Club pilots who race small quadcopters through gates need a ready-built machine that they fly by the picture from its nose camera. They crash often, race over grass and dust, and carry several battery packs to a meeting. The electronics need covering against knocks and cut grass. Pilots behind must see the craft, and its owner must be able to find it in long grass. Settings are changed by Micro-B USB without opening the craft (plug body up to 10.6 × 8.5 mm). The motors must stop when the radio link is lost.

It is a middle-priced product: cost matters, but after flight performance. Processes and suppliers are open.

Pilots keep their own packs and antennas. Packs are four-cell lithium polymer, 14.8 V, 1,300 mAh, about 150 g, up to 76 × 33 mm in plan and 32 mm high, with an XT60 plug. The 5.8 GHz video antennas have an SMA nut and a 34 mm cap, and stand about 80 mm above their seat.

| Target or limit | Value |
|---|---|
| Yearly volume | 300 |
| Size class, motor axis to motor axis on the diagonal | 170 mm |
| Height on the floor, antenna fitted (carry case) | at most 110 mm |
| Mass ready to fly | 436 g, of which 286 g without pack |
| Full thrust at 14.8 V | at least 4 times the weight |
| Flight time, mixed racing | 0.07 h (about 4 min) |
| Camera view above the horizon | 20 to 30° |
| Pull on the battery connector | 50 N |
| Rearward push on the antenna cap, upturned landing | 15 N |

---

The 170 mm diagonal and the 33 mm wide pack pull against each other, so I begin with the plan view.

**Fitting four discs round a nose and a pack**

A square layout on this diagonal puts the motors 120 mm apart. A 5 inch propeller (127 mm) would overlap its neighbour. A 3 inch one fits, but for the same thrust the ideal power rises as one over the diameter, a third more than for 4 inch. The pack is given, so that would take about a quarter off the flight time. I take 4 inch, 101.6 mm, with three blades.

A true square still fails at the nose. The hull's front screws, beside the camera's mount, need about 19 mm of half-width at the deck, 37 mm ahead of centre. From a square's motor at (60, 60) that point is 47 mm away, inside the 50.8 mm blade. So I widen the front track to 139 mm, narrow the rear to 121 mm, and set the axles 110 mm apart. The diagonal stays at 170 mm, the blades clear the cheeks by 2 to 3 mm, and front and rear discs stand 8.8 mm apart.

The rear discs leave only 19.4 mm between them, so a 33 mm pack cannot lie at their height. I put it on top, its underside 38 mm above the floor. Its rear corners overhang the discs in plan, but about 8 mm above the blades. The boards fill the space below.

An antenna on top of the 66.5 mm nose would reach 147 mm. I seat it low on the tail instead, leaning back 29°, which brings the craft to 94 mm.

**Drive**

Each rotor has an 1806 outrunner, 2,900 rpm per volt, with no gearing. That gives 0.0033 N m per ampere: 0.04 N m at 12 A steady, 0.066 N m at 20 A. I estimate that the propeller takes 0.046 N m at 36,400 rpm on 14.8 V, for 6.6 N and 15 A. As a check, 6.6 N through this disc needs about 120 W ideally, and the shaft gives 0.046 × 3,812 rad/s = 175 W, a believable 69%. On a full pack before it sags I expect 8.4 N and 18.8 A. Full throttle is therefore for bursts of seconds, and the 20 A speed controllers have only 6% in hand. On an estimate that proves nothing: the current on a full pack has to be measured, and a milder propeller taken if it comes near 20 A.

The 8.4 N pulls the shaft upwards, through its clip and washer into the lower of two 3 × 6 × 2.5 mm ball bearings, then through the base and four M3 screws into the frame. Neighbouring rotors turn in opposite senses, so their torques cancel.

**Frame**

Flat plates on spacers are the usual racer frame, but they leave the boards' flanks open and would need covers as well. I make two shells instead: a lower body with arms, motor cups and tail, and an upper hull with nose and battery cradle. They meet on a level deck 30 mm up, so each has a flat face.

At 300 a year, moulds with side cores for hollow arms don't pay. Filament printing would need support under each motor floor, which spans a 19 mm air outlet. Nylon powder printing in PA12 needs none, and the loose powder leaves by the arm slots and the deck opening. The body is built on its belly, so the layers run along the arms.

Thrust puts 8.4 N × 48 mm = 0.40 N m on a front arm at the inner end of its slot. Crashes will load it harder, and only tests will settle that.

The motor floors are 3 mm thick. A screw at 0.2 N m pulls about 330 N; its 6.9 mm flange spreads that over 28 mm² of nylon, 12 MPa. Warm nylon creeps, so how much of the pull stays is to be tested. A 21.5 mm pilot centres the motor, and a key in one of its four air windows clocks it. The other three windows open through the floor for cooling air.

**Boards, leads and radio**

The speed controllers are 24 × 13 × 6 mm. Laid flat, two by two, they would add a 6 mm layer to the stack and stand out 6 mm on each side of the 36 mm boards. On edge in the arms they take a 6.5 mm slot, open to the propeller's wash. A bare slot would let cut grass down on their sleeves, so a flat PA12 comb covers each, its teeth at most 1.7 mm apart. Wet and fine clippings still get through, which stays open.

The other three boards stack on a 30.5 mm square: power board lowest, since the heavy leads end there, then flight controller, then video transmitter. Power and flight boards will be my own layouts on FR4; the model has only their outlines and screw holes. The power board needs heavy copper, because four rotors draw 60 A, and 75 A on a full pack. The XT60 must be a make rated at 60 A steady and 120 A in bursts; some are rated at half that. It is also the only isolator: there is no main fuse and no cell protection. The buzzer warns of low voltage.

The pack's leads loop down to the XT60 in the tail, and two heavy leads run forward through the hollow tail. The antenna's coaxial lead takes the same way and rises behind the stack. The receiver lies under the camera, and its aerial stands in a nylon tube in the right cheek, out of the blades' reach. An 11.5 × 9.4 mm window in the right flank takes the USB plug. It is a vent too, so a block of open-pored foam closes it, which the pilot pulls out by hand; the small vents have glued plugs of such foam. Three red lamps on the rear of each rear arm face the pilots behind, and the buzzer sits in the top of the nose.

**Nose and tail**

I choose a 19 mm camera. A 26 mm case in the same kind of mount would need a seat about 30 mm wide, which runs into the front hull screws. A PA12 yoke holds it 25° up. The tilt is fixed, so a knock can't shift it, but a pilot can't trim it for a slow course either.

The tail carries both outside loads. A 15 N rearward push at the antenna's tip puts 15 × cos 29° × 80.5 = 1,056 N mm on the plate at its seat. There the section is 7.1 mm wide net of the hole; at 1.5 mm thick its modulus is 2.65 mm³. Even if one side carried everything, that is 400 MPa. Aluminium 7075-T6 yields at about 500; nylon would need some 4.5 mm and use up about half of the socket's thread. So the plate is laser-cut aluminium, with five screws into the tail. It also traps the XT60's flange: the plate takes the pull, the printed tail the push.

**Assembly and service**

Inserts go in first, then the vents' foam. Each motor is soldered to its controller on the bench, and the two go down the slot together; a comb is then glued on the controller's sleeve. The XT60 follows, then the power board, soldered above the deck before it is lowered, then the rest of the stack and the tail plate. Camera and buzzer go into the hull, which comes down over the aerial tube and is held by four M2.5 screws. The window's foam, antenna, propellers, pack and strap come last. Propellers change with an 8 mm spanner. A motor change means lifting the hull and soldering.

**Check against the brief**

- Volume, 300 a year: met; no piece that I make needs a mould.
- Diagonal: met, 170 mm.
- Height: met, 94 mm of the 110 allowed, at the antenna cap.
- Mass: missed. I expect about 473 g with the pack and 323 g without, 37 g over both figures. The two shells are about 133 g of it and the motors 82 g. The shells must come down to about 95 g, the combs' half gram counted, by hollowing them where they are thick; the walls have to be worked out, and it may cost crash strength.
- Thrust: 4 × 6.6 N over 4.64 N of weight is 5.7 times, on an estimated thrust; to be tested.
- Flight time: to be tested. It allows 1.3 Ah / 0.07 h = 18.6 A on average with the pack run flat, against about 6 A in a hover (52 W at the four shafts, some 85 W from the pack) and 60 A at full throttle, so it depends on how short the bursts are.
- Camera: met, 25° where 20 to 30° is asked, fixed.
- Packs: met, with sharp corners too. Only the strap passes over them, so 32 mm of height fits. The cradle is 33.6 mm wide and its front corners have a 1 mm radius, so a sharp pack, 76 mm long, stays about 1 mm off the plug; a 3 mm radius would hold it 1.4 mm further back, against the plug. The wells of the front hull screws leave only 0.8 mm of nylon ahead of the pack; whether that stands a crash is to be tested.
- Antenna and USB fit: met. The tail has an SMA socket, and the 34 mm cap stands about 37 mm behind the longest pack; the 10.6 × 8.5 mm plug has 0.9 mm to spare in its window, both in width and in height.
- Connector pull, 50 N: met at the plate, about 84 MPa between its screws; the screws' hold in nylon is to be tested.
- Antenna push, 15 N: met at the plate, by the sum above; the screws, the hollow nylon tail and the antenna's own thin stem are to be tested.
- Covering: the shells shield the board stack from knocks, and foam in the USB window and the small vents keeps cut grass from coming in there. At the arms a partial miss stays: the combs stop clippings wider than 1.7 mm, but finer ones, and what comes in beside the motors, can still reach the sleeves and, through the hollow arms, the boards. Before release the arms' inner ends need foam round the leads, and controllers and boards a protective lacquer; neither is in the model yet. How warm the controllers and boards run behind combs and foam has to be tested.
- Being seen and found: lamps and buzzer are there; range to be tested.
- Motor stop on lost signal: to be tested before the first flight.
- Cost: not costed; parts, printing and assembly must be priced before release.

The spot I watch most is the tail: the rear blades pass its edge by about 2 mm, so a bent arm or a flexing blade could touch it. How far both give must be measured first; if that uses up the gap, the tail has to be narrower or the rear track wider.

The model that follows still has the heavy shells. I won't release it for production until they are lighter.

design.py (build123d, millimetres) builds the pieces and their assembly, and ends with product, the parts list, where each made piece names the folder of its shop programs. Its other words: bodies: what moves as one, the first standing still; joins: how the copies of a body hold; joints: a tree, each at 0 in the pose drawn; cables: drawn only; order: each copy with the way it comes from, and how far; show: about six seconds of the product at work; in_place: wound, tied or threaded where it sits; yearly: how many are made in a year; spec: the ratings, loads, sizes and flows of such a product; drives: what moves each axis; balances: it walks, flies, swims or balances. Part 1 of 2:

FILE: design.py
"""170 mm FPV racing quadcopter: x to its right, y forward, z up."""

import functools
import math

from build123d import *


# Rotors: the front track is wider than the rear one
FRONT_MOTOR, REAR_MOTOR = (69.5, 55), (60.5, -55)
FRONT_ARM, REAR_ARM = 208.5, 142  # heading of the right arms, from the motor inward
MOTOR_Z = 8  # motor seats
BLADE_AT = {"front left": -15, "front right": 25.5, "rear right": -32.5, "rear left": 23}
SPOKE_AT = {"front left": 2, "front right": 0, "rear right": 62, "rear left": 55}

# Frame
CUP_R, CUP_BORE = 14.6, 25
DECK_Z = 30  # the hull's seat on the body
NOSE_Z = 66.5
FLOOR_Z = 3
SLOT_W = 6.5  # takes a speed controller of 24 x 13 x 6
SLOT_Z, TUNNEL_Z = 3.5, 16.5
ARM_HOLLOW = (14, 23, 17, 30)  # width along the arm and at its root, where it starts and where it flares
FRONT_SLOT, REAR_SLOT = (48, 0, 21.5), (44, 3.2, 17.5)  # length, offset from the motor, start of the speed controller, behind which its leads pass
TUNNEL_L = 21  # from the slot's end to the stack
COMB_T, COMB_SPINE, COMB_TOOTH, COMB_PITCH = 1, 2, 1, 2.6  # keeps cut grass out of the slots
STACK_Y, STACK_PITCH, STACK_ROOM = 9, 30.5, 40  # M3 board stack on the 30.5 mm square
STACK_BOSS_D, STACK_FOOT_D, STACK_SEAT_Z, STACK_INSERT_D = 8, 11, 6, 4  # bosses round M3 heat-set inserts
FLANK_ROOM = (48, 36, 18)  # width, length, height
FRONT_ROOM, REAR_ROOM, REAR_TUNNEL = (22, 52), (24, -23), (14, -41, 20)  # width, end, height
TAIL_TUNNEL = (6, -62, 10)  # width, end, height
USB_WINDOW, USB_Y = (11.5, 9.4, 1), 7.2  # for the largest Micro-B plug, 10.6 x 8.5, ahead of the strap
USB_FOAM_T, VENT_FOAM = 5, (1, 3)  # filter foam: thickness in the window; depth behind a vent's mouth and length
HULL_SCREWS = [(15.3, 37.3), (6.5, -27)]  # the rear pair lies under the battery
HULL_SEAT_Z, HULL_CBORE, HULL_HOLE = 32.5, 5, 3
INSERT_D, INSERT_L = 3.5, 4  # M2.5 heat-set inserts
PEG_AT, PEG_D, PEG_H = (17.4, -14.2), 3, 2.5
VENT_D, TAIL_VENT_D = 3.6, 2.2
VENTS = [((23.4, 27.8, 24), (-1, -0.15, 0), 12), ((21.5, -19.1, 25), (-0.55, 0.8, -0.25), 14), ((18.9, -24.4, 24.4), (-0.7, 0.5, -0.5), 15)]  # mouth, way in, depth
LEFT_VENT = ((24.2, 21.2, 24.3), (-1, -0.15, 0), 9)  # on the right the USB window takes its place
TAIL_VENTS = [((10.7, -45.4, 11.4), (-0.5, 0.87, 0), 14), ((10.7, -45.4, 7.9), (-0.5, 0.87, 0), 14)]
FOAM_AT = [(*vent[:2], side) for vent in VENTS for side in (-1, 1)] + [(*LEFT_VENT[:2], -1)]  # mouth, way in, side
TAIL_FOAM_AT = [(*vent[:2], side) for vent in TAIL_VENTS for side in (-1, 1)]
BAY_W, BAY_FRONT, BAY_Z, BAY_R = 33.6, 34, 38, 1  # takes a pack of 33 x 76, with sharp corners too
DECK_POCKET, DECK_RIB, DECK_POCKET_Y = (13.5, 40, 5.6), 2, 0  # under the cradle
SHIELD_RELIEF = (24, 2.5)  # width and depth of the air space over the video transmitter
BUZZER_Y, BUZZER_D, BUZZER_H, BUZZER_LEAD_Y = 41.5, 12, 6.5, 38.5
AERIAL_AT, AERIAL_HOLE = (14, 43.5), 3  # upright through the nose's right cheek
AERIAL_TUBE, AERIAL_Z, AERIAL_SLIT = (2.5, 1.5), (22, 60), (1.4, 14)  # the tube with its foot and top; width and floor of the wire's way to it
PLUG_HOLE = 5.4  # under the buzzer and each light strip: passes a three-way JST SH plug
PRINT_GAP, LEAD_IN = 0.3, 0.4


def on_cup(motor, angle):
    return motor[0] + CUP_R * math.cos(math.radians(angle)), motor[1] + CUP_R * math.sin(math.radians(angle))


# The body's skin: ribs round the right half from nose to tail, faired through waterlines at these heights.
# Each rib: widest point, tuck of the belly, slope of the shoulder, arm's crown, foot of the fuselage, place on the deck line.
BODY_LEVELS = (-0.3, 0.9, 5.5, 11.5, 18, 18.6, 18.9, 19.4, 23, DECK_Z)
BODY_RIBS = [
    ((0, 57), 6, 0.9, (0, 56.8), (0, 56.8), 0),
    ((8, 55.5), 6, 0.9, (7.7, 55.3), (7.6, 55.3), 1),
    ((16, 51.3), 6, 0.8, (14.3, 50.3), (14, 50.3), 2),
    ((25, 47.8), 5.5, 0.7, (21.3, 43.6), (20.2, 43.5), 2.8),
    ((35, 48.8), 5.5, 0.55, (30.6, 40.7), (23.8, 39.5), 3.38),
    ((45, 53), 5.5, 0.5, (42.2, 44.5), (26.3, 37), 3.72),
    ((52.5, 58.6), 6, 0.28, (53.4, 50), (27.8, 35.9), 3.92),
    (on_cup(FRONT_MOTOR, 128), 7.5, 0.04, (62.7, 54.9), (28.6, 35.2), 4.05),
    (on_cup(FRONT_MOTOR, 86), 8, 0, (69.9, 58.4), (29.2, 34.5), 4.15),
    (on_cup(FRONT_MOTOR, 44), 8, 0, (74.2, 58.9), (29.7, 33.8), 4.24),
    (on_cup(FRONT_MOTOR, 2), 8, 0, (75.3, 56.8), (30.1, 33.1), 4.33),
    (on_cup(FRONT_MOTOR, -40), 8, 0, (72.6, 53.5), (30.4, 32.3), 4.42),
    (on_cup(FRONT_MOTOR, -82), 7.5, 0.04, (65.8, 49.3), (30.5, 31.4), 4.51),
    ((60.5, 39), 6, 0.28, (56.6, 44.2), (30.6, 30.3), 4.62),
    ((49.5, 33), 5.5, 0.5, (45.8, 37.8), (30.5, 28.4), 4.78),
    ((39.5, 25.3), 5.5, 0.58, (36.2, 30.3), (29.8, 24.7), 5.05),
    ((31.8, 15.5), 5.5, 0.75, (28.6, 18.3), (27.6, 17), 5.5),
    ((28.2, 5), 5, 0.92, (26.3, 6.5), (26, 6.3), 6.3),
    ((27.9, -6), 5, 0.92, (26, -5.5), (25.8, -5.5), 7.35),
    ((30.5, -16.5), 5.5, 0.78, (26.6, -17), (25.6, -16), 8.45),
    ((36.3, -26.5), 5.5, 0.58, (32.4, -30), (29.3, -25), 9.3),
    ((44.3, -34.2), 5.5, 0.52, (40, -38.2), (29, -28.6), 9.72),
    ((52.5, -39), 6, 0.28, (47.9, -45), (28.9, -30.4), 9.93),
    (on_cup(REAR_MOTOR, 76), 7.5, 0.04, (55.7, -51.3), (28.6, -31.5), 10.05),
    (on_cup(REAR_MOTOR, 33), 8, 0, (61.8, -56.5), (28.2, -32.3), 10.14),
    (on_cup(REAR_MOTOR, -10), 8, 0, (64, -60.2), (27.8, -33), 10.22),
    (on_cup(REAR_MOTOR, -53), 8, 0, (62.5, -62.1), (27.3, -33.6), 10.3),
    (on_cup(REAR_MOTOR, -96), 8, 0, (58.4, -60.9), (26.7, -34.2), 10.38),
    (on_cup(REAR_MOTOR, -139), 7.5, 0.04, (51.8, -56.3), (26, -34.8), 10.46),
    ((41.6, -55.7), 5.5, 0.2, (44.2, -50.6), (25.1, -35.3), 10.55),
    ((32.9, -49.4), 4.5, 0.3, (35.8, -45.1), (23.4, -36.2), 10.67),
    ((23.2, -45.8), 4.5, 0.4, (26.3, -41), (20.1, -38), 10.86),
    ((14, -44.3), 4.5, 0.65, (14.3, -41.6), (13, -41), 11.15),
    ((9, -46), 4.5, 0.7, (9.6, -42.6), (9.4, -41.9), 11.3),
    ((7, -50), 4, 0.8, (7.1, -45.4), (7.1, -44.6), 11.45),
    ((4.5, -54), 3, 0.8, (4.5, -49), (4.5, -48.2), 11.7),
    ((0, -56), 3, 0.8, (0, -51), (0, -50.2), 12)]

# The hull's skin: ribs from the deck line over flank, cheek, shoulder and crown to the flat top.
HULL_RIBS = [
    [(0, 60), (0, 63.5, 38), (0, 74.5, 49), (0, 67.5, 60.5), (0, 55, 64), (0, 49.7)],
    [(7.5, 58.5), (8, 62, 38), (8.7, 72.5, 49), (8, 66, 59.3), (5, 54.5, 63.3), (3.6, 48.9)],
    [(13.5, 53), (14.3, 56.5, 38), (16.5, 65, 49), (14.5, 60.5, 56.5), (8.5, 52.5, 61.5), (6.5, 46.6)],
    [(17, 44), (18, 46, 39), (20, 52, 49), (18, 50, 55.5), (11, 47, 59), (8.1, 42.8)],
    [(19.7, 34), (20, 35, 40), (20.7, 38, 50), (20.3, 37.5, 56.5), (11.5, 37.5, 56), (8.3, 38)],
    [(22.3, 22), (21.3, 22, 39), (20.5, 24, 50), (19.8, 24.5, 57.5), (11, 26, 57), (8.2, 32)],
    [(23.2, 10), (21.7, 10, 38), (19.8, 10, 46), (19, 10, 53.5), (11, 12, 54.5), (8, 25)],
    [(23.2, -2), (21.8, -2, 37), (20.2, -2, 44), (19.2, -4, 52), (11, -2, 53), (8, 18)],
    [(22.6, -11.5), (21.5, -11.5, 35), (20.3, -12, 40), (19.3, -13.5, 48), (11, -12, 49), (8, 12)],
    [(20.1, -17.8), (19.5, -17.5, 33), (18.7, -17.2, 35.3), (16.8, -16.8, 37.5), (10, -16, 43), (7.5, 7)],
    [(15.4, -24.3), (15, -24, 32.5), (14.4, -23.7, 35), (13, -23.3, 37.5), (8, -22, 42), (6.3, 3)],
    [(9.8, -33), (9.5, -32.6, 32.5), (9.2, -32.2, 35), (8.5, -31.5, 39), (5, -27, 43), (3.6, 0)],
    [(0, -36), (0, -35.5, 32.5), (0, -35, 35), (0, -34, 39), (0, -29, 43), (0, -1)]]

# Tail: origin on top of the plate, at the antenna
TAIL_TILT = 29
TAIL = Plane(Pos(0, -62.2, 20.2) * Rot(X=TAIL_TILT))
PLATE_T, PLATE_FRONT, PLATE_W, PLATE_END_Y, PLATE_END_R, PLATE_CORNER = 1.5, 32, 18.4, -4.6, 6.4, 1.5
PLATE_SCREWS, PLATE_SCREW_D, PILOT_D, PILOT_L = [(0, -7.4), (3.8, 7.4), (-3.8, 7.4), (5.6, 27.3), (-5.6, 27.3)], 3, 2, 8
TAIL_EDGE_R = 3.5
HULL_NOTCH_Y = -30.7
SMA_D, SMA_HOLE, SMA_AF, SMA_PITCH = 6.35, 6.5, 8, 0.706  # SMA bulkhead, 1/4-36 UNS
SMA_STUD, SMA_NUT_H, SMA_BACK = 8, 2, 8
XT_Y, XT_L, XT_W, XT_PITCH, XT_CHAMFER = 17.2, 15.5, 8, 7.2, 2.3  # XT60
XT_SOCKET_H, XT_PLUG_H, XT_NOSE, XT_CUP, XT_GAP = 12, 10, 7.5, 3.5, 0.2
XT_FLANGE, XT_FLANGE_T, XT_FLANGE_Y = (12, 11), 2, 1  # the socket's flange, shut in between tail and plate
ANTENNA_NUT = (3.5, 12.5)
ANTENNA_SLEEVE_D, ANTENNA_SLEEVE_Z, ANTENNA_STEM_D = 6.4, 28, 4
ANTENNA_D, ANTENNA_NECK_Z, ANTENNA_RIM, ANTENNA_TOP = 34, 59, (65.6, 69.6), 80.5

# Camera: origin in the middle of its case, looking along z
CAMERA_TILT = 25
CAMERA = Plane((0, 47.5, 42.5), x_dir=(-1, 0, 0), z_dir=(0, math.cos(math.radians(CAMERA_TILT)), math.sin(math.radians(CAMERA_TILT))))
CAMERA_W, CAMERA_L, CAMERA_R, CAMERA_TAP = 19, 13, 2, 3.6  # 19 mm micro case, tapped M2 in each side
LENS_D, BARREL_D, LENS_TIP = 14, 12, 20  # M12 lens
LUG_W, LUG_R, LUG_AT = 11.2, 2.1, (12.6, 12.4)  # the yoke's lug, with the height and reach of its side screws
LUG_SEAT_X, LUG_CBORE, LUG_HOLE, LUG_PILOT = 7.6, 6.6, 2.4, 1.6
YOKE_W, YOKE_L, YOKE_R, YOKE_GAP = 22.4, 10.5, 3, 0.1  # a frame round the case
CASE_HEAD, CASE_CBORE, CASE_HOLE = (4, 0.5), (4.4, 0.6), 2.2  # wafer heads, sunk in the yoke's sides
RIB_Y, RIB_R, RIB_L, RIB_CRUSH = 6.5, 1, 7, 0.04  # ribs in the seat take up the yoke's play
CAMERA_BACK = 15  # travel out of its seat

# 1806 outrunner, from its mounting face
BELL_D, BELL_BORE, BELL_Z, BELL_RIM, PROP_SEAT = 23, 21.4, (4.5, 12.4), 14, 18
SPOKE_W, SPOKE_T, BELL_HUB_D = 2.6, 1.5, 8
STATOR_D, STATOR_Z, TEETH, POLES, AIR_GAP = 18, (5.5, 11.5), 12, 14, 0.2
BASE_D, BASE_T, TUBE_D, TUBE_TOP = 21, 3, 7.6, 13
WINDOW_R, WINDOW_D, WINDOW_AT = 7.4, 4, 45  # the base's four air windows
MOTOR_HOLES = [(8, 0), (-8, 0), (0, 6), (0, -6)]  # M3 on 16 and 12 mm
MOTOR_HEAD_Z, MOTOR_RELIEF = 5, 6  # the screws fill the base and stay 1 mm off the winding
SHAFT_D, STUD_D, SHAFT_TOP = 3, 5, 32
CAP_SEAT_D, CAP_PRESS, COLLAR_D, COLLAR_Z = 5.2, 0.02, 6.4, (13.4, 14.2)  # the collar takes the nut's pull
BEARING_D, BEARING_W, BEARING_SPLIT, BEARING_Z = 6, 2.5, 4.2, (1.6, 10.5)  # MR63ZZ
SHIM_T, CLIP_T, CLIP_GROOVE = 0.3, 0.5, 2.3
M3_CLEAR, M3_FLANGE, M3_CBORE = 3.4, (6.9, 0.6), 7.4  # ISO 7380-2
SEAT_PILOT, SEAT_DEPTH = BASE_D + 0.5, 2  # centres the motor's base
SEAT_VENT_D, SEAT_KEY_H, SEAT_OUTLET_D = 3.6, 1.5, 19  # three windows open to the belly, a key stands in the fourth

# Propeller 4 x 2, three blades. Each row: radius, trailing edge, leading edge, blade angle, thickness, height of the chord's middle
PROP_R, HUB_D, HUB_H, HUB_BORE, BLADES, PROP_DRAFT = 50.8, 11, 7, 5.05, 3, 2
BLADE_TAIL, BLADE_BACK = 0.25, 0.7  # thickness of the trailing edge; share of the section that lies above the chord
BLADE_ROWS = [(2.6, -3.6, 3.6, 28, 4.4, 2.6), (5.5, -5.1, 5.1, 27, 3, 2.9), (8, -5.6, 5.6, 26, 2, 3), (13, -6, 6, 23, 1.7, 3), (24, -6.2, 6.7, 17, 1.35, 2.9),
              (36, -5.7, 6.2, 12, 1.1, 2.7), (45, -5.4, 4, 9.5, 0.9, 2.6), (49.8, -5.2, 0.8, 8.6, 0.6, 2.6), (PROP_R - 0.3, -4.8, -2.4, 8.4, 0.4, 2.6)]
NUT_AF, NUT_H, NUT_FLANGE = 8, 6, (11.4, 1.1)  # M5, for an 8 mm spanner

# Boards and modules
BOARD_W, BOARD_T, BOARD_R, BOARD_HOLE = 36, 1.6, 2.75, 3.2
LOW_SPACER, HIGH_SPACER, VTX_T = 10, 6, 1.2
SPACER_AF, SPACER_STUD, LOW_TAP, HIGH_TAP = 5.5, 6, 6, 4.5  # M3 standoffs, stud down
POWER_Z = STACK_SEAT_Z
FLIGHT_Z = POWER_Z + BOARD_T + LOW_SPACER
VTX_Z = FLIGHT_Z + BOARD_T + HIGH_SPACER
ESC_L, ESC_H, ESC_T, TAPE_T = 24, 13, 5.4, 1
RECEIVER, RECEIVER_Y, TAPE = (12, 20, 4), 41, (5, 18)
BATTERY_PADS = (3.9, -6.5)  # x, y on the power board
ESC_PADS, ESC_PAD_Y = (6.3, 10.2), 15  # plus, minus
SIGNAL_X, RECEIVER_X = 8.7, 2.2  # sockets under the flight controller
PLUG_X, PLUG_Y, PLUG_PITCH, PLUG_Z = 8, 14.7, 1, 1.5  # JST SH sockets

# Battery, strap and lights
BATTERY_W, BATTERY_L, BATTERY_H, BATTERY_R, BATTERY_Y = 30, 73, 31.5, 7, -3.3
GUARD_T = (1.2, 2.2)  # lower and upper aluminium guard
STRAP_Y, STRAP_W, STRAP_T = 1.2, 19, 1.2
STRAP_BENDS = [(13, 67.5, 2), (17.4, 50, 2.5), (22.3, 12, 6), (22.3, 7.2, 6)]  # x, z and radius of its inner face
LIGHT_CENTRE, LIGHT_R, LIGHT_ARC, LIGHT_Z, LIGHT_H, LIGHT_T = (6.9, -104.5), 60, (60.7, 84), 10.2, 8, 0.4
LAMP_AT, LAMP_PITCH, LAMP_W, LAMP_H, LAMP_D = 64.6, 7.7, 5, 1.5, 3.8
LIGHT_LEAD = ((17.3, -45, LIGHT_Z), (-0.1, 1, 0), 13)  # behind the strip

BASE, TOP = (Align.CENTER, Align.CENTER, Align.MIN), (Align.CENTER, Align.CENTER, Align.MAX)
CUT = Mode.SUBTRACT
STACK_HOLES = [(x * STACK_PITCH / 2, y * STACK_PITCH / 2) for x in (-1, 1) for y in (-1, 1)]
ROTORS = {"front left": (FRONT_MOTOR, FRONT_ARM, FRONT_SLOT, -1), "front right": (FRONT_MOTOR, FRONT_ARM, FRONT_SLOT, 1),
          "rear right": (REAR_MOTOR, REAR_ARM, REAR_SLOT, 1), "rear left": (REAR_MOTOR, REAR_ARM, REAR_SLOT, -1)}


def motor_place(name, z=MOTOR_Z, turn=None):
    """On the rotor's axis, with x along the arm or at the given heading."""
    (x, y), heading, _, side = ROTORS[name]
    return Pos(side * x, y, z) * Rot(Z=(heading if side > 0 else 180 - heading) if turn is None else turn)


def slot_place(name, along=0, z=0):
    _, _, (_, offset, _), side = ROTORS[name]
    return motor_place(name, z) * Pos(along, side * offset)


def both(x, *rest):
    return [(x, *rest), (-x, *rest)]


def waterline(points, side=1):
    """A spline round one half of the frame, square to the centre plane at both ends."""
    points = [Vector(side * p.X, p.Y, p.Z) for p in map(Vector, points)]
    return Edge.make_spline(points, [Vector(points[1].X, 0, 0), Vector(-points[-2].X, 0, 0)], parameters=list(range(len(points))), scale=False)


def faired(cage, count):
    """Points along the cubic spline that these control points span, closest together at its ends."""
    spans = len(cage) - 3
    curve = Edge.make_bspline(cage, [0] * 3 + list(range(spans + 1)) + [spans] * 3, 3).geom_adaptor()
    return [Vector(curve.Value(spans * (k / count - 0.13 * math.sin(2 * math.pi * k / count)))) for k in range(count + 1)]


def skin(cages, count):
    return Solid.make_loft([Wire([waterline(line), waterline(line[::-1], -1)]) for line in zip(*(faired(cage, count) for cage in cages))])


@functools.cache
def hull_skin():
    return skin([[(*rib[0], DECK_Z), *rib[1:-1], (*rib[-1], NOSE_Z)] for rib in HULL_RIBS], 24)


@functools.cache
def body_skin():
    widest = waterline([rib[0] for rib in BODY_RIBS]).geom_adaptor()
    deck = waterline([(*rib[0], DECK_Z) for rib in HULL_RIBS]).geom_adaptor()
    flank = waterline([rib[1] for rib in HULL_RIBS]).geom_adaptor()
    cages = []
    for k, (wide, tuck, shoulder, crown, foot, at) in enumerate(BODY_RIBS):
        wide, crown, foot, top = Vector(wide), Vector(crown), Vector(foot), Vector(deck.Value(at))
        inward = Vector(widest.DN(k, 1)).normalized().cross(Vector(0, 0, 1))
        lean = Vector(flank.Value(at)) - top  # the body runs on in the hull's slope
        plan = [wide + inward * tuck, wide + inward * (0.8 * tuck - 3), wide + inward * (0.4 * tuck - 2.4), wide, wide + (crown - wide) * shoulder,
                crown, (crown + foot) / 2, foot, top - lean * (DECK_Z - BODY_LEVELS[-2]) / lean.Z, top]
        cages.append([(p.X, p.Y, z) for p, z in zip(plan, BODY_LEVELS)])
    return skin(cages, 36)


def belt(bends, grow=0):
    """The face inside a taut band round these circles, listed down the right side, and their mirror images."""
    circles = [(Vector(x, y), r + grow) for x, y, r in bends] + [(Vector(-x, y), r + grow) for x, y, r in bends[::-1] if x]
    runs = []
    for (a, ra), (b, rb) in zip(circles, circles[1:] + circles[:1]):
        out = (b - a).normalized().rotate(Axis.Z, math.degrees(math.acos((ra - rb) / (b - a).length)))
        runs.append(Edge.make_line(a + out * ra, b + out * rb))
    arcs = [Edge.make_tangent_arc(a @ 1, a % 1, b @ 0) for a, b in zip(runs, runs[1:] + runs[:1])]
    return -Face(Wire(runs + arcs))


def tail_outline():
    return belt([(PLATE_W / 2 - PLATE_CORNER, PLATE_FRONT - PLATE_CORNER, PLATE_CORNER), (0, PLATE_END_Y, PLATE_END_R)])


def xt_outline(grow=0):
    """The XT60 section, pointed at the minus pole."""
    with BuildSketch() as outline:
        Rectangle(XT_W + 2 * grow, XT_L + 2 * grow)
        chamfer(outline.vertices().group_by(Axis.Y)[0], XT_CHAMFER + 0.6 * grow)
        fillet(outline.vertices(), max(0.7 + grow, 0.3))
    return outline.sketch


def xt_flange(grow=0):
    with BuildSketch() as flange:
        with Locations((0, XT_FLANGE_Y)):
            RectangleRounded(XT_FLANGE[0] + 2 * grow, XT_FLANGE[1] + 2 * grow, 1 + grow)
    return flange.sketch


def light_band(inner, outer, side):
    """A band along the rear face of a rear arm, between two radii."""
    x, y = LIGHT_CENTRE
    start = LIGHT_ARC[0] if side > 0 else 180 - LIGHT_ARC[1]
    with BuildSketch() as band:
        with BuildLine():
            near = CenterArc((side * x, y), inner, start, LIGHT_ARC[1] - LIGHT_ARC[0])
            far = CenterArc((side * x, y), outer, start, LIGHT_ARC[1] - LIGHT_ARC[0])
            Line(near @ 0, far @ 0)
            Line(near @ 1, far @ 1)
        make_face()
    return band.sketch


def drilled(mouth, way, depth, d, side):
    """A hole into the skin on that side."""
    mouth, way = Vector(side * mouth[0], *mouth[1:]), Vector(side * way[0], *way[1:]).normalized()
    return Solid.make_cylinder(d / 2, depth + 5, Plane(mouth - way * 5, z_dir=way))


def foam_plane(mouth, way, side):
    """The outer end of the foam in a vent, z inward."""
    mouth, way = Vector(side * mouth[0], *mouth[1:]), Vector(side * way[0], *way[1:]).normalized()
    return Plane(mouth + way * VENT_FOAM[0], z_dir=way)


def bore(d, depth):
    """A hole down from z = 0, with a lead-in."""
    return turned((0, 0), (d / 2 + LEAD_IN, 0), (d / 2, -LEAD_IN), (d / 2, -depth), (0, -depth))


def vault(width, ridge, floor, top, corner):
    """Section of a hollow whose roof rises at 45 degrees under the rounded skin."""
    half = [(width / 2 - corner, floor), (width / 2, floor + corner), (width / 2, top - (width - ridge) / 2), (ridge / 2, top)]
    with BuildSketch() as section:
        Polygon(*half, *[(-x, z) for x, z in half[::-1]], align=None)
    return section.sketch


def motor_seat():
    """From the mounting face: the cup with the base's pilot, and the screws' and the cooling air's way through its floor."""
    under = MOTOR_HEAD_Z - MOTOR_Z
    with BuildPart() as seat:
        with Locations((0, 0, SEAT_DEPTH)):
            Cylinder(CUP_BORE / 2, DECK_Z, align=BASE)
            add(bore(SEAT_PILOT, SEAT_DEPTH))
        Cylinder(MOTOR_RELIEF / 2, 1.5, align=TOP)
        with BuildSketch():
            with Locations(*MOTOR_HOLES):
                Circle(M3_CLEAR / 2)
            with PolarLocations(WINDOW_R, 3, WINDOW_AT + 90, 270):
                Circle(SEAT_VENT_D / 2)
        extrude(amount=under)
        with BuildSketch(Plane.XY.offset(under)):
            Circle(SEAT_OUTLET_D / 2)
            with Locations(*MOTOR_HOLES):
                Circle(M3_CBORE / 2)
        extrude(amount=-MOTOR_Z)
    return seat.part


def arm_slot(length):
    """Along x from the motor: the open slot for the speed controller, and the hollow that leads on to the stack."""
    narrow, wide, start, flare = ARM_HOLLOW
    with BuildPart() as slot:
        for along, width in ((start, narrow), (flare, narrow), (length + 4, wide), (length + TUNNEL_L, wide)):
            with BuildSketch(Plane.YZ.offset(along)):
                add(vault(width, SLOT_W, SLOT_Z, TUNNEL_Z, 1.5))
        loft(ruled=True)
        with BuildSketch(Plane.XZ):
            Polygon((0, MOTOR_Z + 0.5), (CUP_R, MOTOR_Z + 0.5), (CUP_R, SLOT_Z), (length, SLOT_Z), (length, DECK_Z), (0, DECK_Z), align=None)
        extrude(amount=SLOT_W / 2, both=True)
    return slot.part


@functools.cache
def make_lower_body():
    with BuildPart() as tail:
        extrude(TAIL.offset(-PLATE_T) * tail_outline(), amount=-2 * DECK_Z)
        split(bisect_by=Plane.XY.offset(-0.8))
        split(bisect_by=Plane.XZ.offset(-REAR_ROOM[1] + 5))
        fillet(tail.faces().sort_by(Axis.Z)[0].edges().filter_by(lambda e: e.center().Y < REAR_ROOM[1] - 10), TAIL_EDGE_R)
    with BuildPart() as body:
        add(body_skin())
        add(tail.part)
        split(bisect_by=Plane.XY)  # the flat belly
        for side in (-1, 1):  # pads for the light strips
            extrude(Pos(Z=LIGHT_Z) * light_band(LIGHT_R + LIGHT_T, LIGHT_R + 3.5, side), amount=LIGHT_H / 2, both=True)
        extrude(Plane.XZ.offset(-STRAP_Y) * (belt(STRAP_BENDS, 5) - belt(STRAP_BENDS)), amount=STRAP_W / 2 + 0.5, both=True, mode=CUT)  # the strap's seat
        add([motor_place(name) * motor_seat() for name in ROTORS], mode=CUT)
        add([slot_place(name) * arm_slot(slot[0]) for name, (_, _, slot, _) in ROTORS.items()], mode=CUT)
        with Locations(*[motor_place(name) for name in ROTORS]), PolarLocations(WINDOW_R, 1, WINDOW_AT):  # keys that clock the motors
            Cone(SEAT_VENT_D / 2, SEAT_VENT_D / 2 - LEAD_IN, SEAT_KEY_H, align=BASE)
        with BuildSketch(Plane.XY.offset(FLOOR_Z)):  # rooms for stack, receiver and wiring
            with Locations((0, STACK_Y)):
                RectangleRounded(STACK_ROOM, STACK_ROOM, (STACK_ROOM - STACK_PITCH) / 2)
            for width, end in (FRONT_ROOM, REAR_ROOM):
                with Locations((0, end / 2)):
                    RectangleRounded(width, abs(end), 4)
        extrude(amount=DECK_Z, mode=CUT)
        width, length, height = FLANK_ROOM
        extrude(Plane.XZ.offset(-STRAP_Y) * vault(width, STACK_ROOM - 1, SLOT_Z, height, 2.5), amount=length / 2, both=True, mode=CUT)
        for width, end, height in (REAR_TUNNEL, TAIL_TUNNEL):
            extrude(Plane.XZ * vault(width, width / 2, FLOOR_Z, height, 0.5), amount=-end, mode=CUT)
        boss, foot = STACK_BOSS_D / 2, STACK_FOOT_D / 2
        with Locations((0, STACK_Y)), Locations(*STACK_HOLES):
            add(turned((0, FLOOR_Z - 0.5), (foot, FLOOR_Z - 0.5), (foot, FLOOR_Z), (boss, FLOOR_Z + foot - boss), (boss, STACK_SEAT_Z), (0, STACK_SEAT_Z)))
            with Locations((0, 0, STACK_SEAT_Z)):
                add(bore(STACK_INSERT_D, STACK_SEAT_Z + 1), mode=CUT)
        with BuildSketch(Plane.YZ):
            with Locations((STACK_Y + USB_Y, FLIGHT_Z + BOARD_T + 1.3)):
                RectangleRounded(*USB_WINDOW)
        extrude(amount=STACK_ROOM, mode=CUT)
        extrude(TAIL * Pos(0, XT_Y) * xt_outline(PRINT_GAP), amount=-XT_SOCKET_H - 9, mode=CUT)
        extrude(TAIL * Pos(0, XT_Y) * xt_flange(PRINT_GAP), amount=-PLATE_T - XT_FLANGE_T, mode=CUT)  # its floor takes the plug's push, the plate its pull
        with BuildSketch(TAIL):  # keeps the SMA socket from turning
            RegularPolygon(SMA_AF / 2 + PRINT_GAP, 6, major_radius=False)
        extrude(amount=-7, mode=CUT)
        with Locations(TAIL):
            Cylinder(TAIL_TUNNEL[0] / 2 - 0.2, 16, align=TOP, mode=CUT)
        add([TAIL * Pos(*at, -PLATE_T) * bore(PILOT_D, PILOT_L) for at in PLATE_SCREWS], mode=CUT)
        add([Pos(p) * bore(INSERT_D, INSERT_L + 2.5) for at in HULL_SCREWS for p in both(*at, DECK_Z)], mode=CUT)
        with Locations(*both(*PEG_AT, DECK_Z)):
            Cone(PEG_D / 2, PEG_D / 2 - 0.4, PEG_H, align=BASE)
        add(Pos(*AERIAL_AT, DECK_Z) * bore(AERIAL_TUBE[0] + 0.2, DECK_Z - AERIAL_Z[0]), mode=CUT)
        with BuildSketch(Plane.XY.offset(AERIAL_SLIT[1])):
            SlotCenterPoint((FRONT_ROOM[0] / 2, AERIAL_AT[1]), AERIAL_AT, AERIAL_SLIT[0])
        extrude(amount=DECK_Z, mode=CUT)
        holes = [(*vent, VENT_D) for vent in VENTS] + [(*vent, TAIL_VENT_D) for vent in TAIL_VENTS] + [(*LIGHT_LEAD, PLUG_HOLE)]
        add([drilled(*hole, side) for hole in holes for side in (-1, 1)] + [drilled(*LEFT_VENT, VENT_D, -1)], mode=CUT)
    return body.part


def camera_room():
    """The camera's seat with its way in: back along the lens, then down through the deck."""
    half = YOKE_W / 2 + PRINT_GAP
    with BuildPart() as room:
        with BuildSketch(CAMERA.offset(CAMERA_L / 2)):
            RectangleRounded(2 * half, 2 * half, YOKE_R + PRINT_GAP)
        extrude(amount=-CAMERA_L - CAMERA_BACK - 0.5)
        with BuildSketch(Plane(CAMERA.origin, x_dir=CAMERA.y_dir, z_dir=CAMERA.x_dir)) as lug:
            with Locations((0, LUG_AT[1] + LUG_R + 0.3)):
                Rectangle(LUG_AT[0] + LUG_R + 0.3, 2 * LUG_R + CAMERA_BACK + 12, align=(Align.MIN, Align.MAX))
            fillet(lug.vertices().group_by(Axis.X)[-1].sort_by(Axis.Y)[-1], LUG_R + 0.3)
        extrude(amount=LUG_W / 2 + 0.2, both=True)
        with Locations(CAMERA):
            Cylinder(LENS_D / 2 + 0.5, 2 * LENS_TIP, align=BASE)
            with Locations((0, 0, LENS_TIP - 2.5)):  # flares for the lens's field of view
                Cone(LENS_D / 2, LENS_D / 2 + 5.3, 8, align=BASE)
        rear = CAMERA.from_local_coords((0, half, -CAMERA_L / 2 - CAMERA_BACK - 0.5))
        front = CAMERA.from_local_coords((0, -half, CAMERA_L / 2 - CAMERA_BACK + 1))
        lens = CAMERA.from_local_coords((0, -LENS_D / 2, LENS_TIP - CAMERA_BACK + 1))
        with BuildSketch(Plane.YZ):
            Polygon((rear.Y - 0.3, DECK_Z - 1), (front.Y + 5, DECK_Z - 1), (front.Y + 5, CAMERA.origin.Z), (rear.Y - 0.3, BAY_Z + 1), align=None)
        extrude(amount=half, both=True)
        with BuildSketch(Plane.YZ):
            Polygon((front.Y, DECK_Z - 1), (lens.Y, DECK_Z - 1), (lens.Y, CAMERA.origin.Z + 3), (front.Y, CAMERA.origin.Z), align=None)
        extrude(amount=LENS_D / 2 + 0.7, both=True)
        rib = turned((0, 1), (RIB_R, 1), (RIB_R, -RIB_L / 2), (RIB_R / 2, -RIB_L), (0, -RIB_L))
        add([CAMERA * Pos(at) * rib for y in (-RIB_Y, RIB_Y) for at in both(YOKE_W / 2 + RIB_R - RIB_CRUSH, y, CAMERA_L / 2)], mode=CUT)
    return room.part


def lug_place(side):
    """The seat of a camera screw, z outward."""
    at = CAMERA.from_local_coords((0, *LUG_AT))
    return Pos(side * LUG_SEAT_X, at.Y, at.Z) * Rot(Y=90 * side)


@functools.cache
def make_upper_hull():
    with BuildPart() as hull:
        add(hull_skin())
        with BuildSketch(Plane.XY.offset(BAY_Z)):  # battery cradle, open to the rear
            with Locations((0, BAY_FRONT)):
                RectangleRounded(BAY_W, 100, BAY_R, align=(Align.CENTER, Align.MAX))
        extrude(amount=NOSE_Z, mode=CUT)
        with Locations((0, HULL_NOTCH_Y, DECK_Z)):  # clears the tail
            Box(PLATE_W + 2 * PRINT_GAP, 20, 20, align=(Align.CENTER, Align.MAX, Align.CENTER), mode=CUT)
        add(camera_room(), mode=CUT)
        with BuildSketch(Plane.XY.offset(DECK_Z)):
            with Locations(*both((DECK_POCKET[0] + DECK_RIB) / 2, DECK_POCKET_Y)):
                RectangleRounded(*DECK_POCKET[:2], 4)
        extrude(amount=DECK_POCKET[2], mode=CUT)
        with Locations((0, STACK_Y, DECK_Z)):
            Box(SHIELD_RELIEF[0], SHIELD_RELIEF[0] + 6, SHIELD_RELIEF[1], align=BASE, mode=CUT)
        with Locations(lug_place(-1), lug_place(1)):
            Cylinder(LUG_CBORE / 2, 20, align=BASE, mode=CUT)
            Cylinder(LUG_HOLE / 2, 4, align=TOP, mode=CUT)
        with Locations((0, BUZZER_Y, NOSE_Z - BUZZER_H)):
            Cylinder(BUZZER_D / 2 + PRINT_GAP, 2 * BUZZER_H, align=BASE, mode=CUT)
        with Locations((0, BUZZER_LEAD_Y, NOSE_Z)):
            Cylinder(PLUG_HOLE / 2, 14, align=TOP, mode=CUT)
        with Locations(*[p for at in HULL_SCREWS for p in both(*at, HULL_SEAT_Z)]):
            Cylinder(HULL_CBORE / 2, NOSE_Z, align=BASE, mode=CUT)
            Cylinder(HULL_HOLE / 2, 6, align=TOP, mode=CUT)
        add([Pos(p) * Rot(X=180) * bore(PEG_D + 2 * PRINT_GAP, PEG_H + 0.5) for p in both(*PEG_AT, DECK_Z)], mode=CUT)
        add(Pos(*AERIAL_AT, DECK_Z) * Rot(X=180) * bore(AERIAL_HOLE, NOSE_Z - DECK_Z), mode=CUT)
    return hull.part


def case_place(side):
    """The seat of a screw into the camera's case, z outward, in the camera's coordinates."""
    return Pos(side * (YOKE_W / 2 - CASE_CBORE[1])) * Rot(Y=90 * side)


def make_camera_yoke():
    """A frame that is screwed to both sides of the camera's case and hangs by its lug in the nose. In the camera's coordinates"""
    with BuildPart() as yoke:
        with BuildSketch(Plane.XY.offset(CAMERA_L / 2)):
            RectangleRounded(YOKE_W, YOKE_W, YOKE_R)
            RectangleRounded(CAMERA_W + 2 * YOKE_GAP, CAMERA_W + 2 * YOKE_GAP, CAMERA_R - 0.5, mode=CUT)
        extrude(amount=-YOKE_L)
        chamfer(yoke.faces().sort_by(Axis.Z)[-1].outer_wire().edges() + yoke.faces().sort_by(Axis.Z)[0].inner_wires()[0].edges(), LEAD_IN)
        with BuildSketch(Plane.YZ):
            with Locations((LUG_AT[0], LUG_AT[1] + LUG_R)):
                Rectangle(2 * LUG_R, LUG_AT[1] + LUG_R, align=(Align.CENTER, Align.MAX))
            fillet(vertices().group_by(Axis.Y)[-1], LUG_R - 0.1)
            chamfer(vertices().group_by(Axis.Y)[0].sort_by(Axis.X)[-1], 3)
        extrude(amount=LUG_W / 2, both=True)
        with Locations(case_place(-1), case_place(1)):
            Cylinder(CASE_CBORE[0] / 2, 1, align=BASE, mode=CUT)
            Cylinder(CASE_HOLE / 2, 2, align=TOP, mode=CUT)
        add([Pos(side * LUG_W / 2, *LUG_AT) * Rot(Y=90 * side) * bore(LUG_PILOT, LUG_W / 2 - 0.5) for side in (-1, 1)], mode=CUT)
    return yoke.part


def slot_comb(length):
    """A spine with teeth over an arm's slot, along x from the motor's axis. It lies on the speed controller's sleeve."""
    start, end = CUP_BORE / 2 + 0.5, length - PRINT_GAP
    gaps = round((end - start - COMB_TOOTH) / COMB_PITCH)
    with BuildPart() as comb:
        with BuildSketch():
            with Locations(((start + end) / 2, 0)):
                Rectangle(end - start, COMB_SPINE)
            with Locations(*[(start + COMB_TOOTH / 2 + k * (end - start - COMB_TOOTH) / gaps, 0) for k in range(gaps + 1)]):
                Rectangle(COMB_TOOTH, SLOT_W - 2 * PRINT_GAP)
        extrude(amount=COMB_T)
    return comb.part


def make_front_slot_comb():
    return slot_comb(FRONT_SLOT[0])


def make_rear_slot_comb():
    return slot_comb(REAR_SLOT[0])


def make_tail_plate():
    with BuildPart() as plate:
        extrude(tail_outline(), amount=-PLATE_T)
        with BuildSketch():
            Circle(SMA_HOLE / 2)
            with Locations(*PLATE_SCREWS):
                Circle(PLATE_SCREW_D / 2)
            with Locations((0, XT_Y)):
                add(xt_outline(XT_GAP))
        extrude(amount=-PLATE_T, mode=CUT)
    return plate.part


def stack_board(thickness):
    with BuildPart() as board:
        with BuildSketch():
            RectangleRounded(BOARD_W, BOARD_W, BOARD_R)
            with Locations(*STACK_HOLES):
                Circle(BOARD_HOLE / 2, mode=CUT)
        extrude(amount=thickness)
    return board.part


def make_power_board():
    return stack_board(BOARD_T)


def make_flight_controller():
    return stack_board(BOARD_T)


# Bought units


def sleeve(outer, inner, z0, z1):
    with BuildPart() as part:
        with BuildSketch(Plane.XY.offset(z0)):
            Circle(outer / 2)
            Circle(inner / 2, mode=CUT)
        extrude(amount=z1 - z0)
    return part.part


def turned(*profile):
    """A solid of revolution about z through these (r, z)."""
    with BuildPart() as part:
        with BuildSketch(Plane.XZ):
            Polygon(*profile, align=None)
        revolve()
    return part.part


def hexagon(across, z0, z1):
    """A hexagon with its corners turned off."""
    r, c = across / 2, across * 0.06
    with BuildPart() as part:
        with BuildSketch(Plane.XY.offset(z0)):
            RegularPolygon(r, 6, major_radius=False)
        extrude(amount=z1 - z0)
        add(turned((0, z0), (r - 0.1, z0), (r * 1.2, z0 + c), (r * 1.2, z1 - c), (r - 0.1, z1), (0, z1)), mode=Mode.INTERSECT)
    return part.part


def make_motor_base():
    with BuildPart() as base:
        with BuildSketch():
            Circle(BASE_D / 2)
            with PolarLocations(WINDOW_R, 4, WINDOW_AT):
                Circle(WINDOW_D / 2, mode=CUT)
            with Locations(*MOTOR_HOLES):
                Circle(1.5, mode=CUT)
        extrude(amount=BASE_T)
        Cylinder(TUBE_D / 2, TUBE_TOP, align=BASE)
        low, high = BEARING_Z[0] + BEARING_W, BEARING_Z[1]
        add(turned((0, 0), (BEARING_D / 2, 0), (BEARING_D / 2, low), (2.5, low), (2.5, high), (BEARING_D / 2, high), (BEARING_D / 2, TUBE_TOP), (0, TUBE_TOP)), mode=CUT)
    return base.part


def make_motor_stator():
    with BuildPart() as stator:
        with BuildSketch(Plane.XY.offset(STATOR_Z[0])):
            Circle(STATOR_D / 2)
            Circle(STATOR_D / 2 - 0.7, mode=CUT)
            with PolarLocations(STATOR_D / 2, TEETH, 180 / TEETH):
                Rectangle(3, 1.1, mode=CUT)  # slot mouths
            with PolarLocations(6.5, TEETH):
                Rectangle(4.2, 1.2)
            Circle(4.8)
            Circle(TUBE_D / 2, mode=CUT)
        extrude(amount=STATOR_Z[1] - STATOR_Z[0])
    return stator.part


def make_motor_winding():
    height = STATOR_Z[1] - STATOR_Z[0]
    with BuildPart() as coil:
        with BuildSketch(Plane.YZ.offset(5.1)):
            with Locations((0, sum(STATOR_Z) / 2)):
                RectangleRounded(2.5, height + 2.2, 1.1)
                Rectangle(1.2, height, mode=CUT)
        extrude(amount=3)
    with BuildPart() as winding:
        with PolarLocations(0, TEETH):
            add(coil.part)
        add(sleeve(12.2, 10.8, STATOR_Z[0] - 1.5, STATOR_Z[0] - 0.6))  # links between the coils
    return winding.part


def make_bearing_outer_ring():
    return sleeve(BEARING_D, BEARING_SPLIT + 0.06, 0, BEARING_W)


def make_bearing_inner_ring():
    return sleeve(BEARING_SPLIT, SHAFT_D, 0, BEARING_W)


def make_motor_shaft():
    r, groove, stud = SHAFT_D / 2, CLIP_GROOVE / 2, STUD_D / 2
    clip = BEARING_Z[0] - SHIM_T
    return turned((0, 0.2), (r, 0.2), (r, clip - CLIP_T), (groove, clip - CLIP_T), (groove, clip), (r, clip), (r, TUBE_TOP), (2, TUBE_TOP),
                  (2, COLLAR_Z[0]), *[(COLLAR_D / 2, z) for z in COLLAR_Z], (CAP_SEAT_D / 2, COLLAR_Z[1]), (CAP_SEAT_D / 2, PROP_SEAT - 0.5),
                  (stud, PROP_SEAT - 0.5), (stud, SHAFT_TOP - 0.6), (stud - 0.6, SHAFT_TOP), (0, SHAFT_TOP))


def make_motor_shim():
    return sleeve(4.1, SHAFT_D + 0.05, BEARING_Z[0] - SHIM_T, BEARING_Z[0])


def make_motor_clip():
    with BuildPart() as clip:
        add(sleeve(5.2, CLIP_GROOVE, BEARING_Z[0] - SHIM_T - CLIP_T, BEARING_Z[0] - SHIM_T))
        Box(4, 1.9, 6, align=(Align.MIN, Align.CENTER, Align.CENTER), mode=CUT)
    return clip.part


def make_motor_cap():
    with BuildPart() as cap:
        with BuildSketch(Plane.XZ):  # the arch that the spokes are left of
            with BuildLine():
                over = ThreePointArc((BELL_D / 2 - 0.7, BELL_RIM - 0.3), (7.4, PROP_SEAT - 2.2), (BELL_HUB_D / 2 - 0.5, PROP_SEAT - 1.2))
                under = ThreePointArc(*[over @ f - Vector(0, SPOKE_T - 0.3) for f in (0, 0.5, 1)])
                Line(over @ 0, under @ 0)
                Line(over @ 1, under @ 1)
            make_face()
        revolve()
        with BuildSketch():
            Rectangle(BELL_D, SPOKE_W)
            Rectangle(SPOKE_W, BELL_D)
            Circle(BELL_HUB_D / 2 + 0.6)
            fillet(vertices().filter_by(lambda v: math.hypot(v.X, v.Y) < BELL_HUB_D), 2)
        extrude(amount=PROP_SEAT, mode=Mode.INTERSECT)
        r = BELL_D / 2
        add(turned((r - 1.5, BELL_Z[1]), (r, BELL_Z[1]), (r, BELL_RIM - 0.5), (r - 0.5, BELL_RIM), (r - 1.5, BELL_RIM)))
        add(sleeve(BELL_HUB_D, CAP_SEAT_D - CAP_PRESS, COLLAR_Z[1], PROP_SEAT))
    return cap.part


def make_motor_ring():
    return sleeve(BELL_D, BELL_BORE, *BELL_Z)


def make_motor_magnet():
    with BuildPart() as magnet:
        with BuildSketch(Plane.XZ):
            with Locations((STATOR_D / 2 + AIR_GAP, BELL_Z[1])):
                Rectangle((BELL_BORE - STATOR_D) / 2 - AIR_GAP, 7.4, align=(Align.MIN, Align.MAX))
        revolve(revolution_arc=0.8 * 360 / POLES)
    return magnet.part


@functools.cache
def blade(hand):
    """Aerofoils with a round nose and a thin tail, which flare into the hub."""
    sections = []
    for (r, trail, lead), (angle, thick, height) in zip(faired([row[:3] for row in BLADE_ROWS], 18), faired([row[3:] for row in BLADE_ROWS], 18)):
        nose, tail = [Vector(r, hand * y, height + y * math.tan(math.radians(angle))) for y in (lead, trail)]
        up = Vector(0, 0, 1).rotate(Axis.X, hand * angle)
        back, face = [Edge.make_bezier(nose, nose + up * crest, (nose + tail) / 2 + up * crest, tail + up * math.copysign(BLADE_TAIL / 2, crest))
                      for crest in (thick * share * 4 / 3 for share in (BLADE_BACK, BLADE_BACK - 1))]
        sections.append(Wire([back, Edge.make_line(back @ 1, face @ 1), face.reversed()]))
    return Solid.make_loft(sections)


@functools.cache
def propeller(hand):
    """hand 1 turns anticlockwise, seen from above."""
    with BuildPart() as prop:
        Cone(HUB_D / 2, HUB_D / 2 - HUB_H * math.tan(math.radians(PROP_DRAFT)), HUB_H, align=BASE)
        with PolarLocations(0, BLADES):
            add(blade(hand))
        Cylinder(HUB_BORE / 2, HUB_H, align=BASE, mode=CUT)  # on the M5 motor shaft
    return prop.part


def make_anticlockwise_propeller():
    return propeller(1)


def make_clockwise_propeller():
    return propeller(-1)


def make_propeller_nut():
    with BuildPart() as nut:
        add(turned((0, 0), (NUT_FLANGE[0] / 2, 0), (NUT_FLANGE[0] / 2, NUT_FLANGE[1] - 0.4), (NUT_AF / 2, NUT_FLANGE[1] + 0.3), (0, NUT_FLANGE[1] + 0.3)))
        add(hexagon(NUT_AF, 0.4, NUT_H - 1.1))
        Cylinder(NUT_AF / 2 - 0.15, NUT_H, align=BASE)  # collar round the nylon ring
        fillet(nut.edges().group_by(Axis.Z)[-1], 0.7)
        Cylinder(STUD_D / 2, NUT_H, align=BASE, mode=CUT)
    return nut.part


def make_esc_board():
    """On edge, along x: six MOSFETs on one face, processor and capacitors on the other."""
    with BuildPart() as esc:
        with Locations((ESC_L / 2, 0, ESC_H / 2)):
            Box(ESC_L, 1.4, ESC_H - 1)
        with Locations(Plane.XZ.offset(0.7)), Locations((ESC_L / 2, ESC_H / 2)), GridLocations(5, 3.7, 2, 3):
            Box(3.3, 3.2, 1.5, align=BASE)
        with Locations(Plane.XZ.offset(-0.7)):
            with Locations((8, ESC_H / 2)):
                Box(4, 4, 1, align=TOP)
            with Locations((16, ESC_H / 2)), GridLocations(4, 2.4, 2, 4):
                Box(3.2, 1.6, 1.5, align=TOP)
    return esc.part


def make_esc_sleeve():
    with BuildPart() as tube:
        with BuildSketch(Plane.YZ.offset(0.5)):
            with Locations((0, ESC_H / 2)):
                RectangleRounded(ESC_T, ESC_H, 1.2)
                RectangleRounded(ESC_T - 1, ESC_H - 1, 0.7, mode=CUT)
        extrude(amount=ESC_L - 1)
    return tube.part


def make_foam_tape():
    with BuildPart() as tape:
        Box(TAPE[1], TAPE[0], TAPE_T, align=BASE)
    return tape.part


def make_usb_foam():
    with BuildPart() as block:
        with BuildSketch(Plane.YZ):
            RectangleRounded(*USB_WINDOW)
        extrude(amount=USB_FOAM_T)
    return block.part


def foam_plug(d):
    with BuildPart() as plug:
        Cylinder(d / 2, VENT_FOAM[1], align=BASE)
    return plug.part


def make_vent_foam():
    return foam_plug(VENT_D)


def make_tail_vent_foam():
    return foam_plug(TAIL_VENT_D)


def make_video_transmitter():
    return stack_board(VTX_T)


def make_transmitter_shield():
    with BuildPart() as shield:
        with BuildSketch(Plane.XY.offset(VTX_T)):
            RectangleRounded(22, 22, 1)
        extrude(amount=3)
    return shield.part


def make_receiver():
    with BuildPart() as receiver:
        Box(*RECEIVER, align=BASE)
        fillet(receiver.edges().filter_by(Axis.Y), 1)
    return receiver.part


def make_aerial_tube():
    return sleeve(*AERIAL_TUBE, 0, AERIAL_Z[1] - AERIAL_Z[0])


def make_camera():
    with BuildPart() as camera:
        with BuildSketch():
            RectangleRounded(CAMERA_W, CAMERA_W, CAMERA_R)
        extrude(amount=CAMERA_L / 2, both=True)
        Cylinder(LENS_D / 2 - 0.2, LUG_AT[1] - LUG_R - 0.6, align=BASE)  # lens mount
        head = LUG_AT[1] + LUG_R
        add(turned((0, 0), (BARREL_D / 2, 0), (BARREL_D / 2, head), (LENS_D / 2, head), (LENS_D / 2, LENS_TIP - 0.5),
                   (LENS_D / 2 - 0.5, LENS_TIP), (5, LENS_TIP), (4.5, LENS_TIP - 1.5), (0, LENS_TIP - 1.5)))
        with Locations(*[Pos(side * CAMERA_W / 2) * Rot(Y=90 * side) for side in (-1, 1)]):
            Cylinder(1, CAMERA_TAP, align=TOP, mode=CUT)
    return camera.part


def make_lens_glass():
    with BuildPart() as glass:
        with BuildSketch(Plane.XZ):
            with BuildLine():
                dome = RadiusArc((0, LENS_TIP - 0.2), (4.4, LENS_TIP - 1.5), 8.1)
                Polyline(dome @ 1, (0, LENS_TIP - 1.5), dome @ 0)
            make_face()
        revolve()
    return glass.part


def make_buzzer():
    with BuildPart() as buzzer:
        Cylinder(BUZZER_D / 2, BUZZER_H + 0.3, align=BASE)
        fillet(buzzer.edges().group_by(Axis.Z)[-1], 0.6)
        with Locations((0, 0, BUZZER_H + 0.3)):
            Cylinder(1, 2, align=TOP, mode=CUT)  # sound hole
    return buzzer.part


XT_PINS = [(0, -XT_PITCH / 2), (0, XT_PITCH / 2)]


def make_xt60_socket():
    with BuildPart() as socket:
        extrude(xt_outline(), amount=-XT_SOCKET_H)
        extrude(Pos(Z=-PLATE_T) * xt_flange(), amount=-XT_FLANGE_T)
        extrude(xt_outline(-0.8), amount=-XT_NOSE, mode=CUT)
        with Locations((0, 0, -1)), Locations(*XT_PINS):  # pins and solder cups
            Cylinder(1.75, XT_SOCKET_H + XT_CUP - 1, align=TOP)
    return socket.part

def make_xt60_plug():
    with BuildPart() as plug:
        extrude(xt_outline(), amount=XT_PLUG_H)
        extrude(xt_outline(-0.8), amount=-XT_NOSE + 0.2)
        with Locations(*XT_PINS):
            Cylinder(1.75, XT_NOSE, align=TOP, mode=CUT)
            with Locations((0, 0, XT_PLUG_H)):
                Cylinder(2.75, 3, align=TOP, mode=CUT)  # wells for the leads
        with Locations(*both(XT_W / 2, 1, XT_PLUG_H / 2 + 0.5)):
            Box(1, 10.5, 5.5, mode=CUT)  # finger grips
    return plug.part


def make_sma_socket():
    with BuildPart() as socket:
        add(hexagon(SMA_AF, -PLATE_T - 2, -PLATE_T))
        add(turned((0, -PLATE_T - SMA_BACK), (1.6, -PLATE_T - SMA_BACK), (1.6, -6), (2.5, -6), (2.5, -PLATE_T), (SMA_D / 2, -PLATE_T), (SMA_D / 2, SMA_STUD), (0, SMA_STUD)))
    return socket.part


def make_sma_nut():
    with BuildPart() as nut:
        add(hexagon(SMA_AF, 0, SMA_NUT_H))
        Cylinder(SMA_D / 2, SMA_NUT_H, align=BASE, mode=CUT)
    return nut.part


def make_antenna_nut():
    with BuildPart() as nut:
        add(hexagon(SMA_AF, ANTENNA_NUT[0] + 2, ANTENNA_NUT[1]))
        add(sleeve(SMA_AF - 0.3, SMA_D, ANTENNA_NUT[0], ANTENNA_NUT[0] + 2))
        Cylinder(SMA_D / 2, SMA_STUD, align=BASE, mode=CUT)
    return nut.part


def make_antenna_sleeve():
    with BuildPart() as boot:
        with Locations((0, 0, ANTENNA_NUT[1])):
            Cylinder(ANTENNA_SLEEVE_D / 2, ANTENNA_SLEEVE_Z - ANTENNA_NUT[1], align=BASE)
            fillet(boot.edges().group_by(Axis.Z)[-1], 0.8)
    return boot.part


def make_antenna_stem():
    """Coaxial stem and the cap's base, from the top of the sleeve."""
    r, neck, low, high = ANTENNA_D / 2, *[z - ANTENNA_SLEEVE_Z for z in (ANTENNA_NECK_Z, *ANTENNA_RIM)]
    with BuildPart() as stem:
        add(turned((0, 0), (ANTENNA_STEM_D / 2, 0), (ANTENNA_STEM_D / 2, neck), (4, neck), (6, low - 2), (r - 1.5, low - 1), (r, low), (r, high),
                   (r - 1, high), (r - 1, low + 0.5), (0, low + 0.5)))
        fillet(stem.edges().filter_by(GeomType.CIRCLE).filter_by(lambda e: e.radius > r - 0.1).sort_by(Axis.Z)[0], 1.5)
    return stem.part


def make_antenna_cap():
    r, z, rise = ANTENNA_D / 2, ANTENNA_RIM[1] - ANTENNA_SLEEVE_Z, ANTENNA_TOP - ANTENNA_RIM[1]
    with BuildPart() as cap:
        with BuildSketch(Plane.XZ):
            with Locations((0, z)):
                Ellipse(r, rise)
                Ellipse(r - 1, rise - 1, mode=CUT)
                Rectangle(r, rise, align=(Align.MIN, Align.MIN), mode=Mode.INTERSECT)
        revolve()
    return cap.part


def battery_layer(z0, z1, edge=0):
    with BuildPart() as layer:
        with BuildSketch(Plane.XY.offset(z0)):
            RectangleRounded(BATTERY_W, BATTERY_L, BATTERY_R)
        extrude(amount=z1 - z0)
        if edge:
            fillet(layer.edges().group_by(Axis.Z)[-1 if z0 else 0], edge)
    return layer.part


def make_battery():
    return battery_layer(GUARD_T[0], BATTERY_H - GUARD_T[1])


def make_battery_lower_guard():
    return battery_layer(0, GUARD_T[0], 0.8)


def make_battery_upper_guard():
    return battery_layer(BATTERY_H - GUARD_T[1], BATTERY_H, STRAP_BENDS[0][2])


def make_strap():
    with BuildPart() as strap:
        extrude(Plane.XZ * (belt(STRAP_BENDS, STRAP_T) - belt(STRAP_BENDS)), amount=STRAP_W / 2, both=True)
        lap = (belt(STRAP_BENDS, 2 * STRAP_T) - belt(STRAP_BENDS, STRAP_T)) & Pos(BAY_W, 38) * Face.make_rect(2 * BAY_W, 44)
        extrude(Plane.XZ * lap, amount=STRAP_W / 2, both=True)  # its end laps over on the right
    return strap.part


def lamp_place(side, k, z=LIGHT_Z):
    """On the strip's face, z out of it."""
    angle = LAMP_AT + k * LAMP_PITCH
    return Pos(side * LIGHT_CENTRE[0], LIGHT_CENTRE[1], z) * Rot(Z=angle if side > 0 else 180 - angle) * Pos(LIGHT_R) * Rot(Y=-90)


def make_light_strip():
    with BuildPart() as strip:
        extrude(light_band(LIGHT_R, LIGHT_R + LIGHT_T, 1), amount=LIGHT_H / 2, both=True)
        with Locations(*[lamp_place(1, k, 0) * Pos(Z=LAMP_H) for k in range(3)]):  # 5050 packages
            Box(LAMP_W, LAMP_W, LAMP_H + 0.2, align=TOP)
            Cylinder(LAMP_D / 2, 0.6, align=TOP, mode=CUT)
        with Locations(*[lamp_place(1, k + 0.5, 0) * Pos(Z=0.6) for k in range(2)]):  # chip capacitors
            Box(2.6, 1.2, 0.8, align=TOP)
    return strip.part


def make_lamp():
    with BuildPart() as lamp:
        with Locations((0, 0, LAMP_H + 0.1)):
            Cylinder(LAMP_D / 2, 0.7, align=TOP)
    return lamp.part


def screw(d, length, head, height, crown, socket=0):
    """Head on z = 0, with a hexagon socket or a cross recess."""
    with BuildPart() as part:
        Cylinder(head / 2, height, align=BASE)
        fillet(part.edges().group_by(Axis.Z)[-1], crown)
        Cylinder(d / 2, length, align=TOP)
        with BuildSketch(Plane.XY.offset(height)):
            if socket:
                RegularPolygon(socket / 2, 6, major_radius=False)
            else:
                Rectangle(0.6 * head, 0.13 * head)
                Rectangle(0.13 * head, 0.6 * head)
        extrude(amount=-0.6 * height, mode=CUT)
    return part.part


def make_motor_screw():
    with BuildPart() as part:
        add(screw(3, 6, 5.2, 1.65, 0.9, 2))
        Cylinder(M3_FLANGE[0] / 2, M3_FLANGE[1], align=BASE)
    return part.part


def make_stack_screw():
    return screw(3, 5, 5.7, 1.65, 1.4, 2)


def make_hull_screw():
    return screw(2.5, 8, 4.5, 2.5, 0.25, 2)


def make_plate_screw():
    return screw(2.5, 8, 4.8, 2.05, 0.9)


def make_camera_screw():
    return screw(2, 6, 3.8, 1.65, 0.8)


def make_case_screw():
    return screw(2, 4, *CASE_HEAD, 0.2)


def make_stack_insert():
    return sleeve(STACK_INSERT_D, 3, -INSERT_L, 0)


def make_insert():
    return sleeve(INSERT_D, 2.5, -INSERT_L, 0)


def standoff(length, tapped):
    with BuildPart() as part:
        add(hexagon(SPACER_AF, 0, length))
        Cylinder(1.5, SPACER_STUD, align=TOP)
        chamfer(part.edges().group_by(Axis.Z)[0], 0.3)
        with Locations((0, 0, length)):
            Cylinder(1.5, tapped, align=TOP, mode=CUT)
    return part.part


def make_low_spacer():
    return standoff(LOW_SPACER, LOW_TAP)


def make_high_spacer():
    return standoff(HIGH_SPACER, HIGH_TAP)


PROP_Z = MOTOR_Z + PROP_SEAT
FLIP = Rot(X=180)
ON_TAIL = Location(TAIL)

if __name__ == "__main__":
    motors = [motor_place(name) for name in ROTORS]
    bells = [motor_place(name, turn=SPOKE_AT[name]) for name in ROTORS]
    props = [motor_place(name, PROP_Z, BLADE_AT[name]) for name in ROTORS]
    escs = [slot_place(name, slot[2], SLOT_Z + TAPE_T) for name, (_, _, slot, _) in ROTORS.items()]
    combs = [slot_place(name, 0, SLOT_Z + TAPE_T + ESC_H) for name in ROTORS]
    posts = [Pos(x, STACK_Y + y) for x, y in STACK_HOLES]
    hull_posts = [Pos(p) for at in HULL_SCREWS for p in both(*at)]
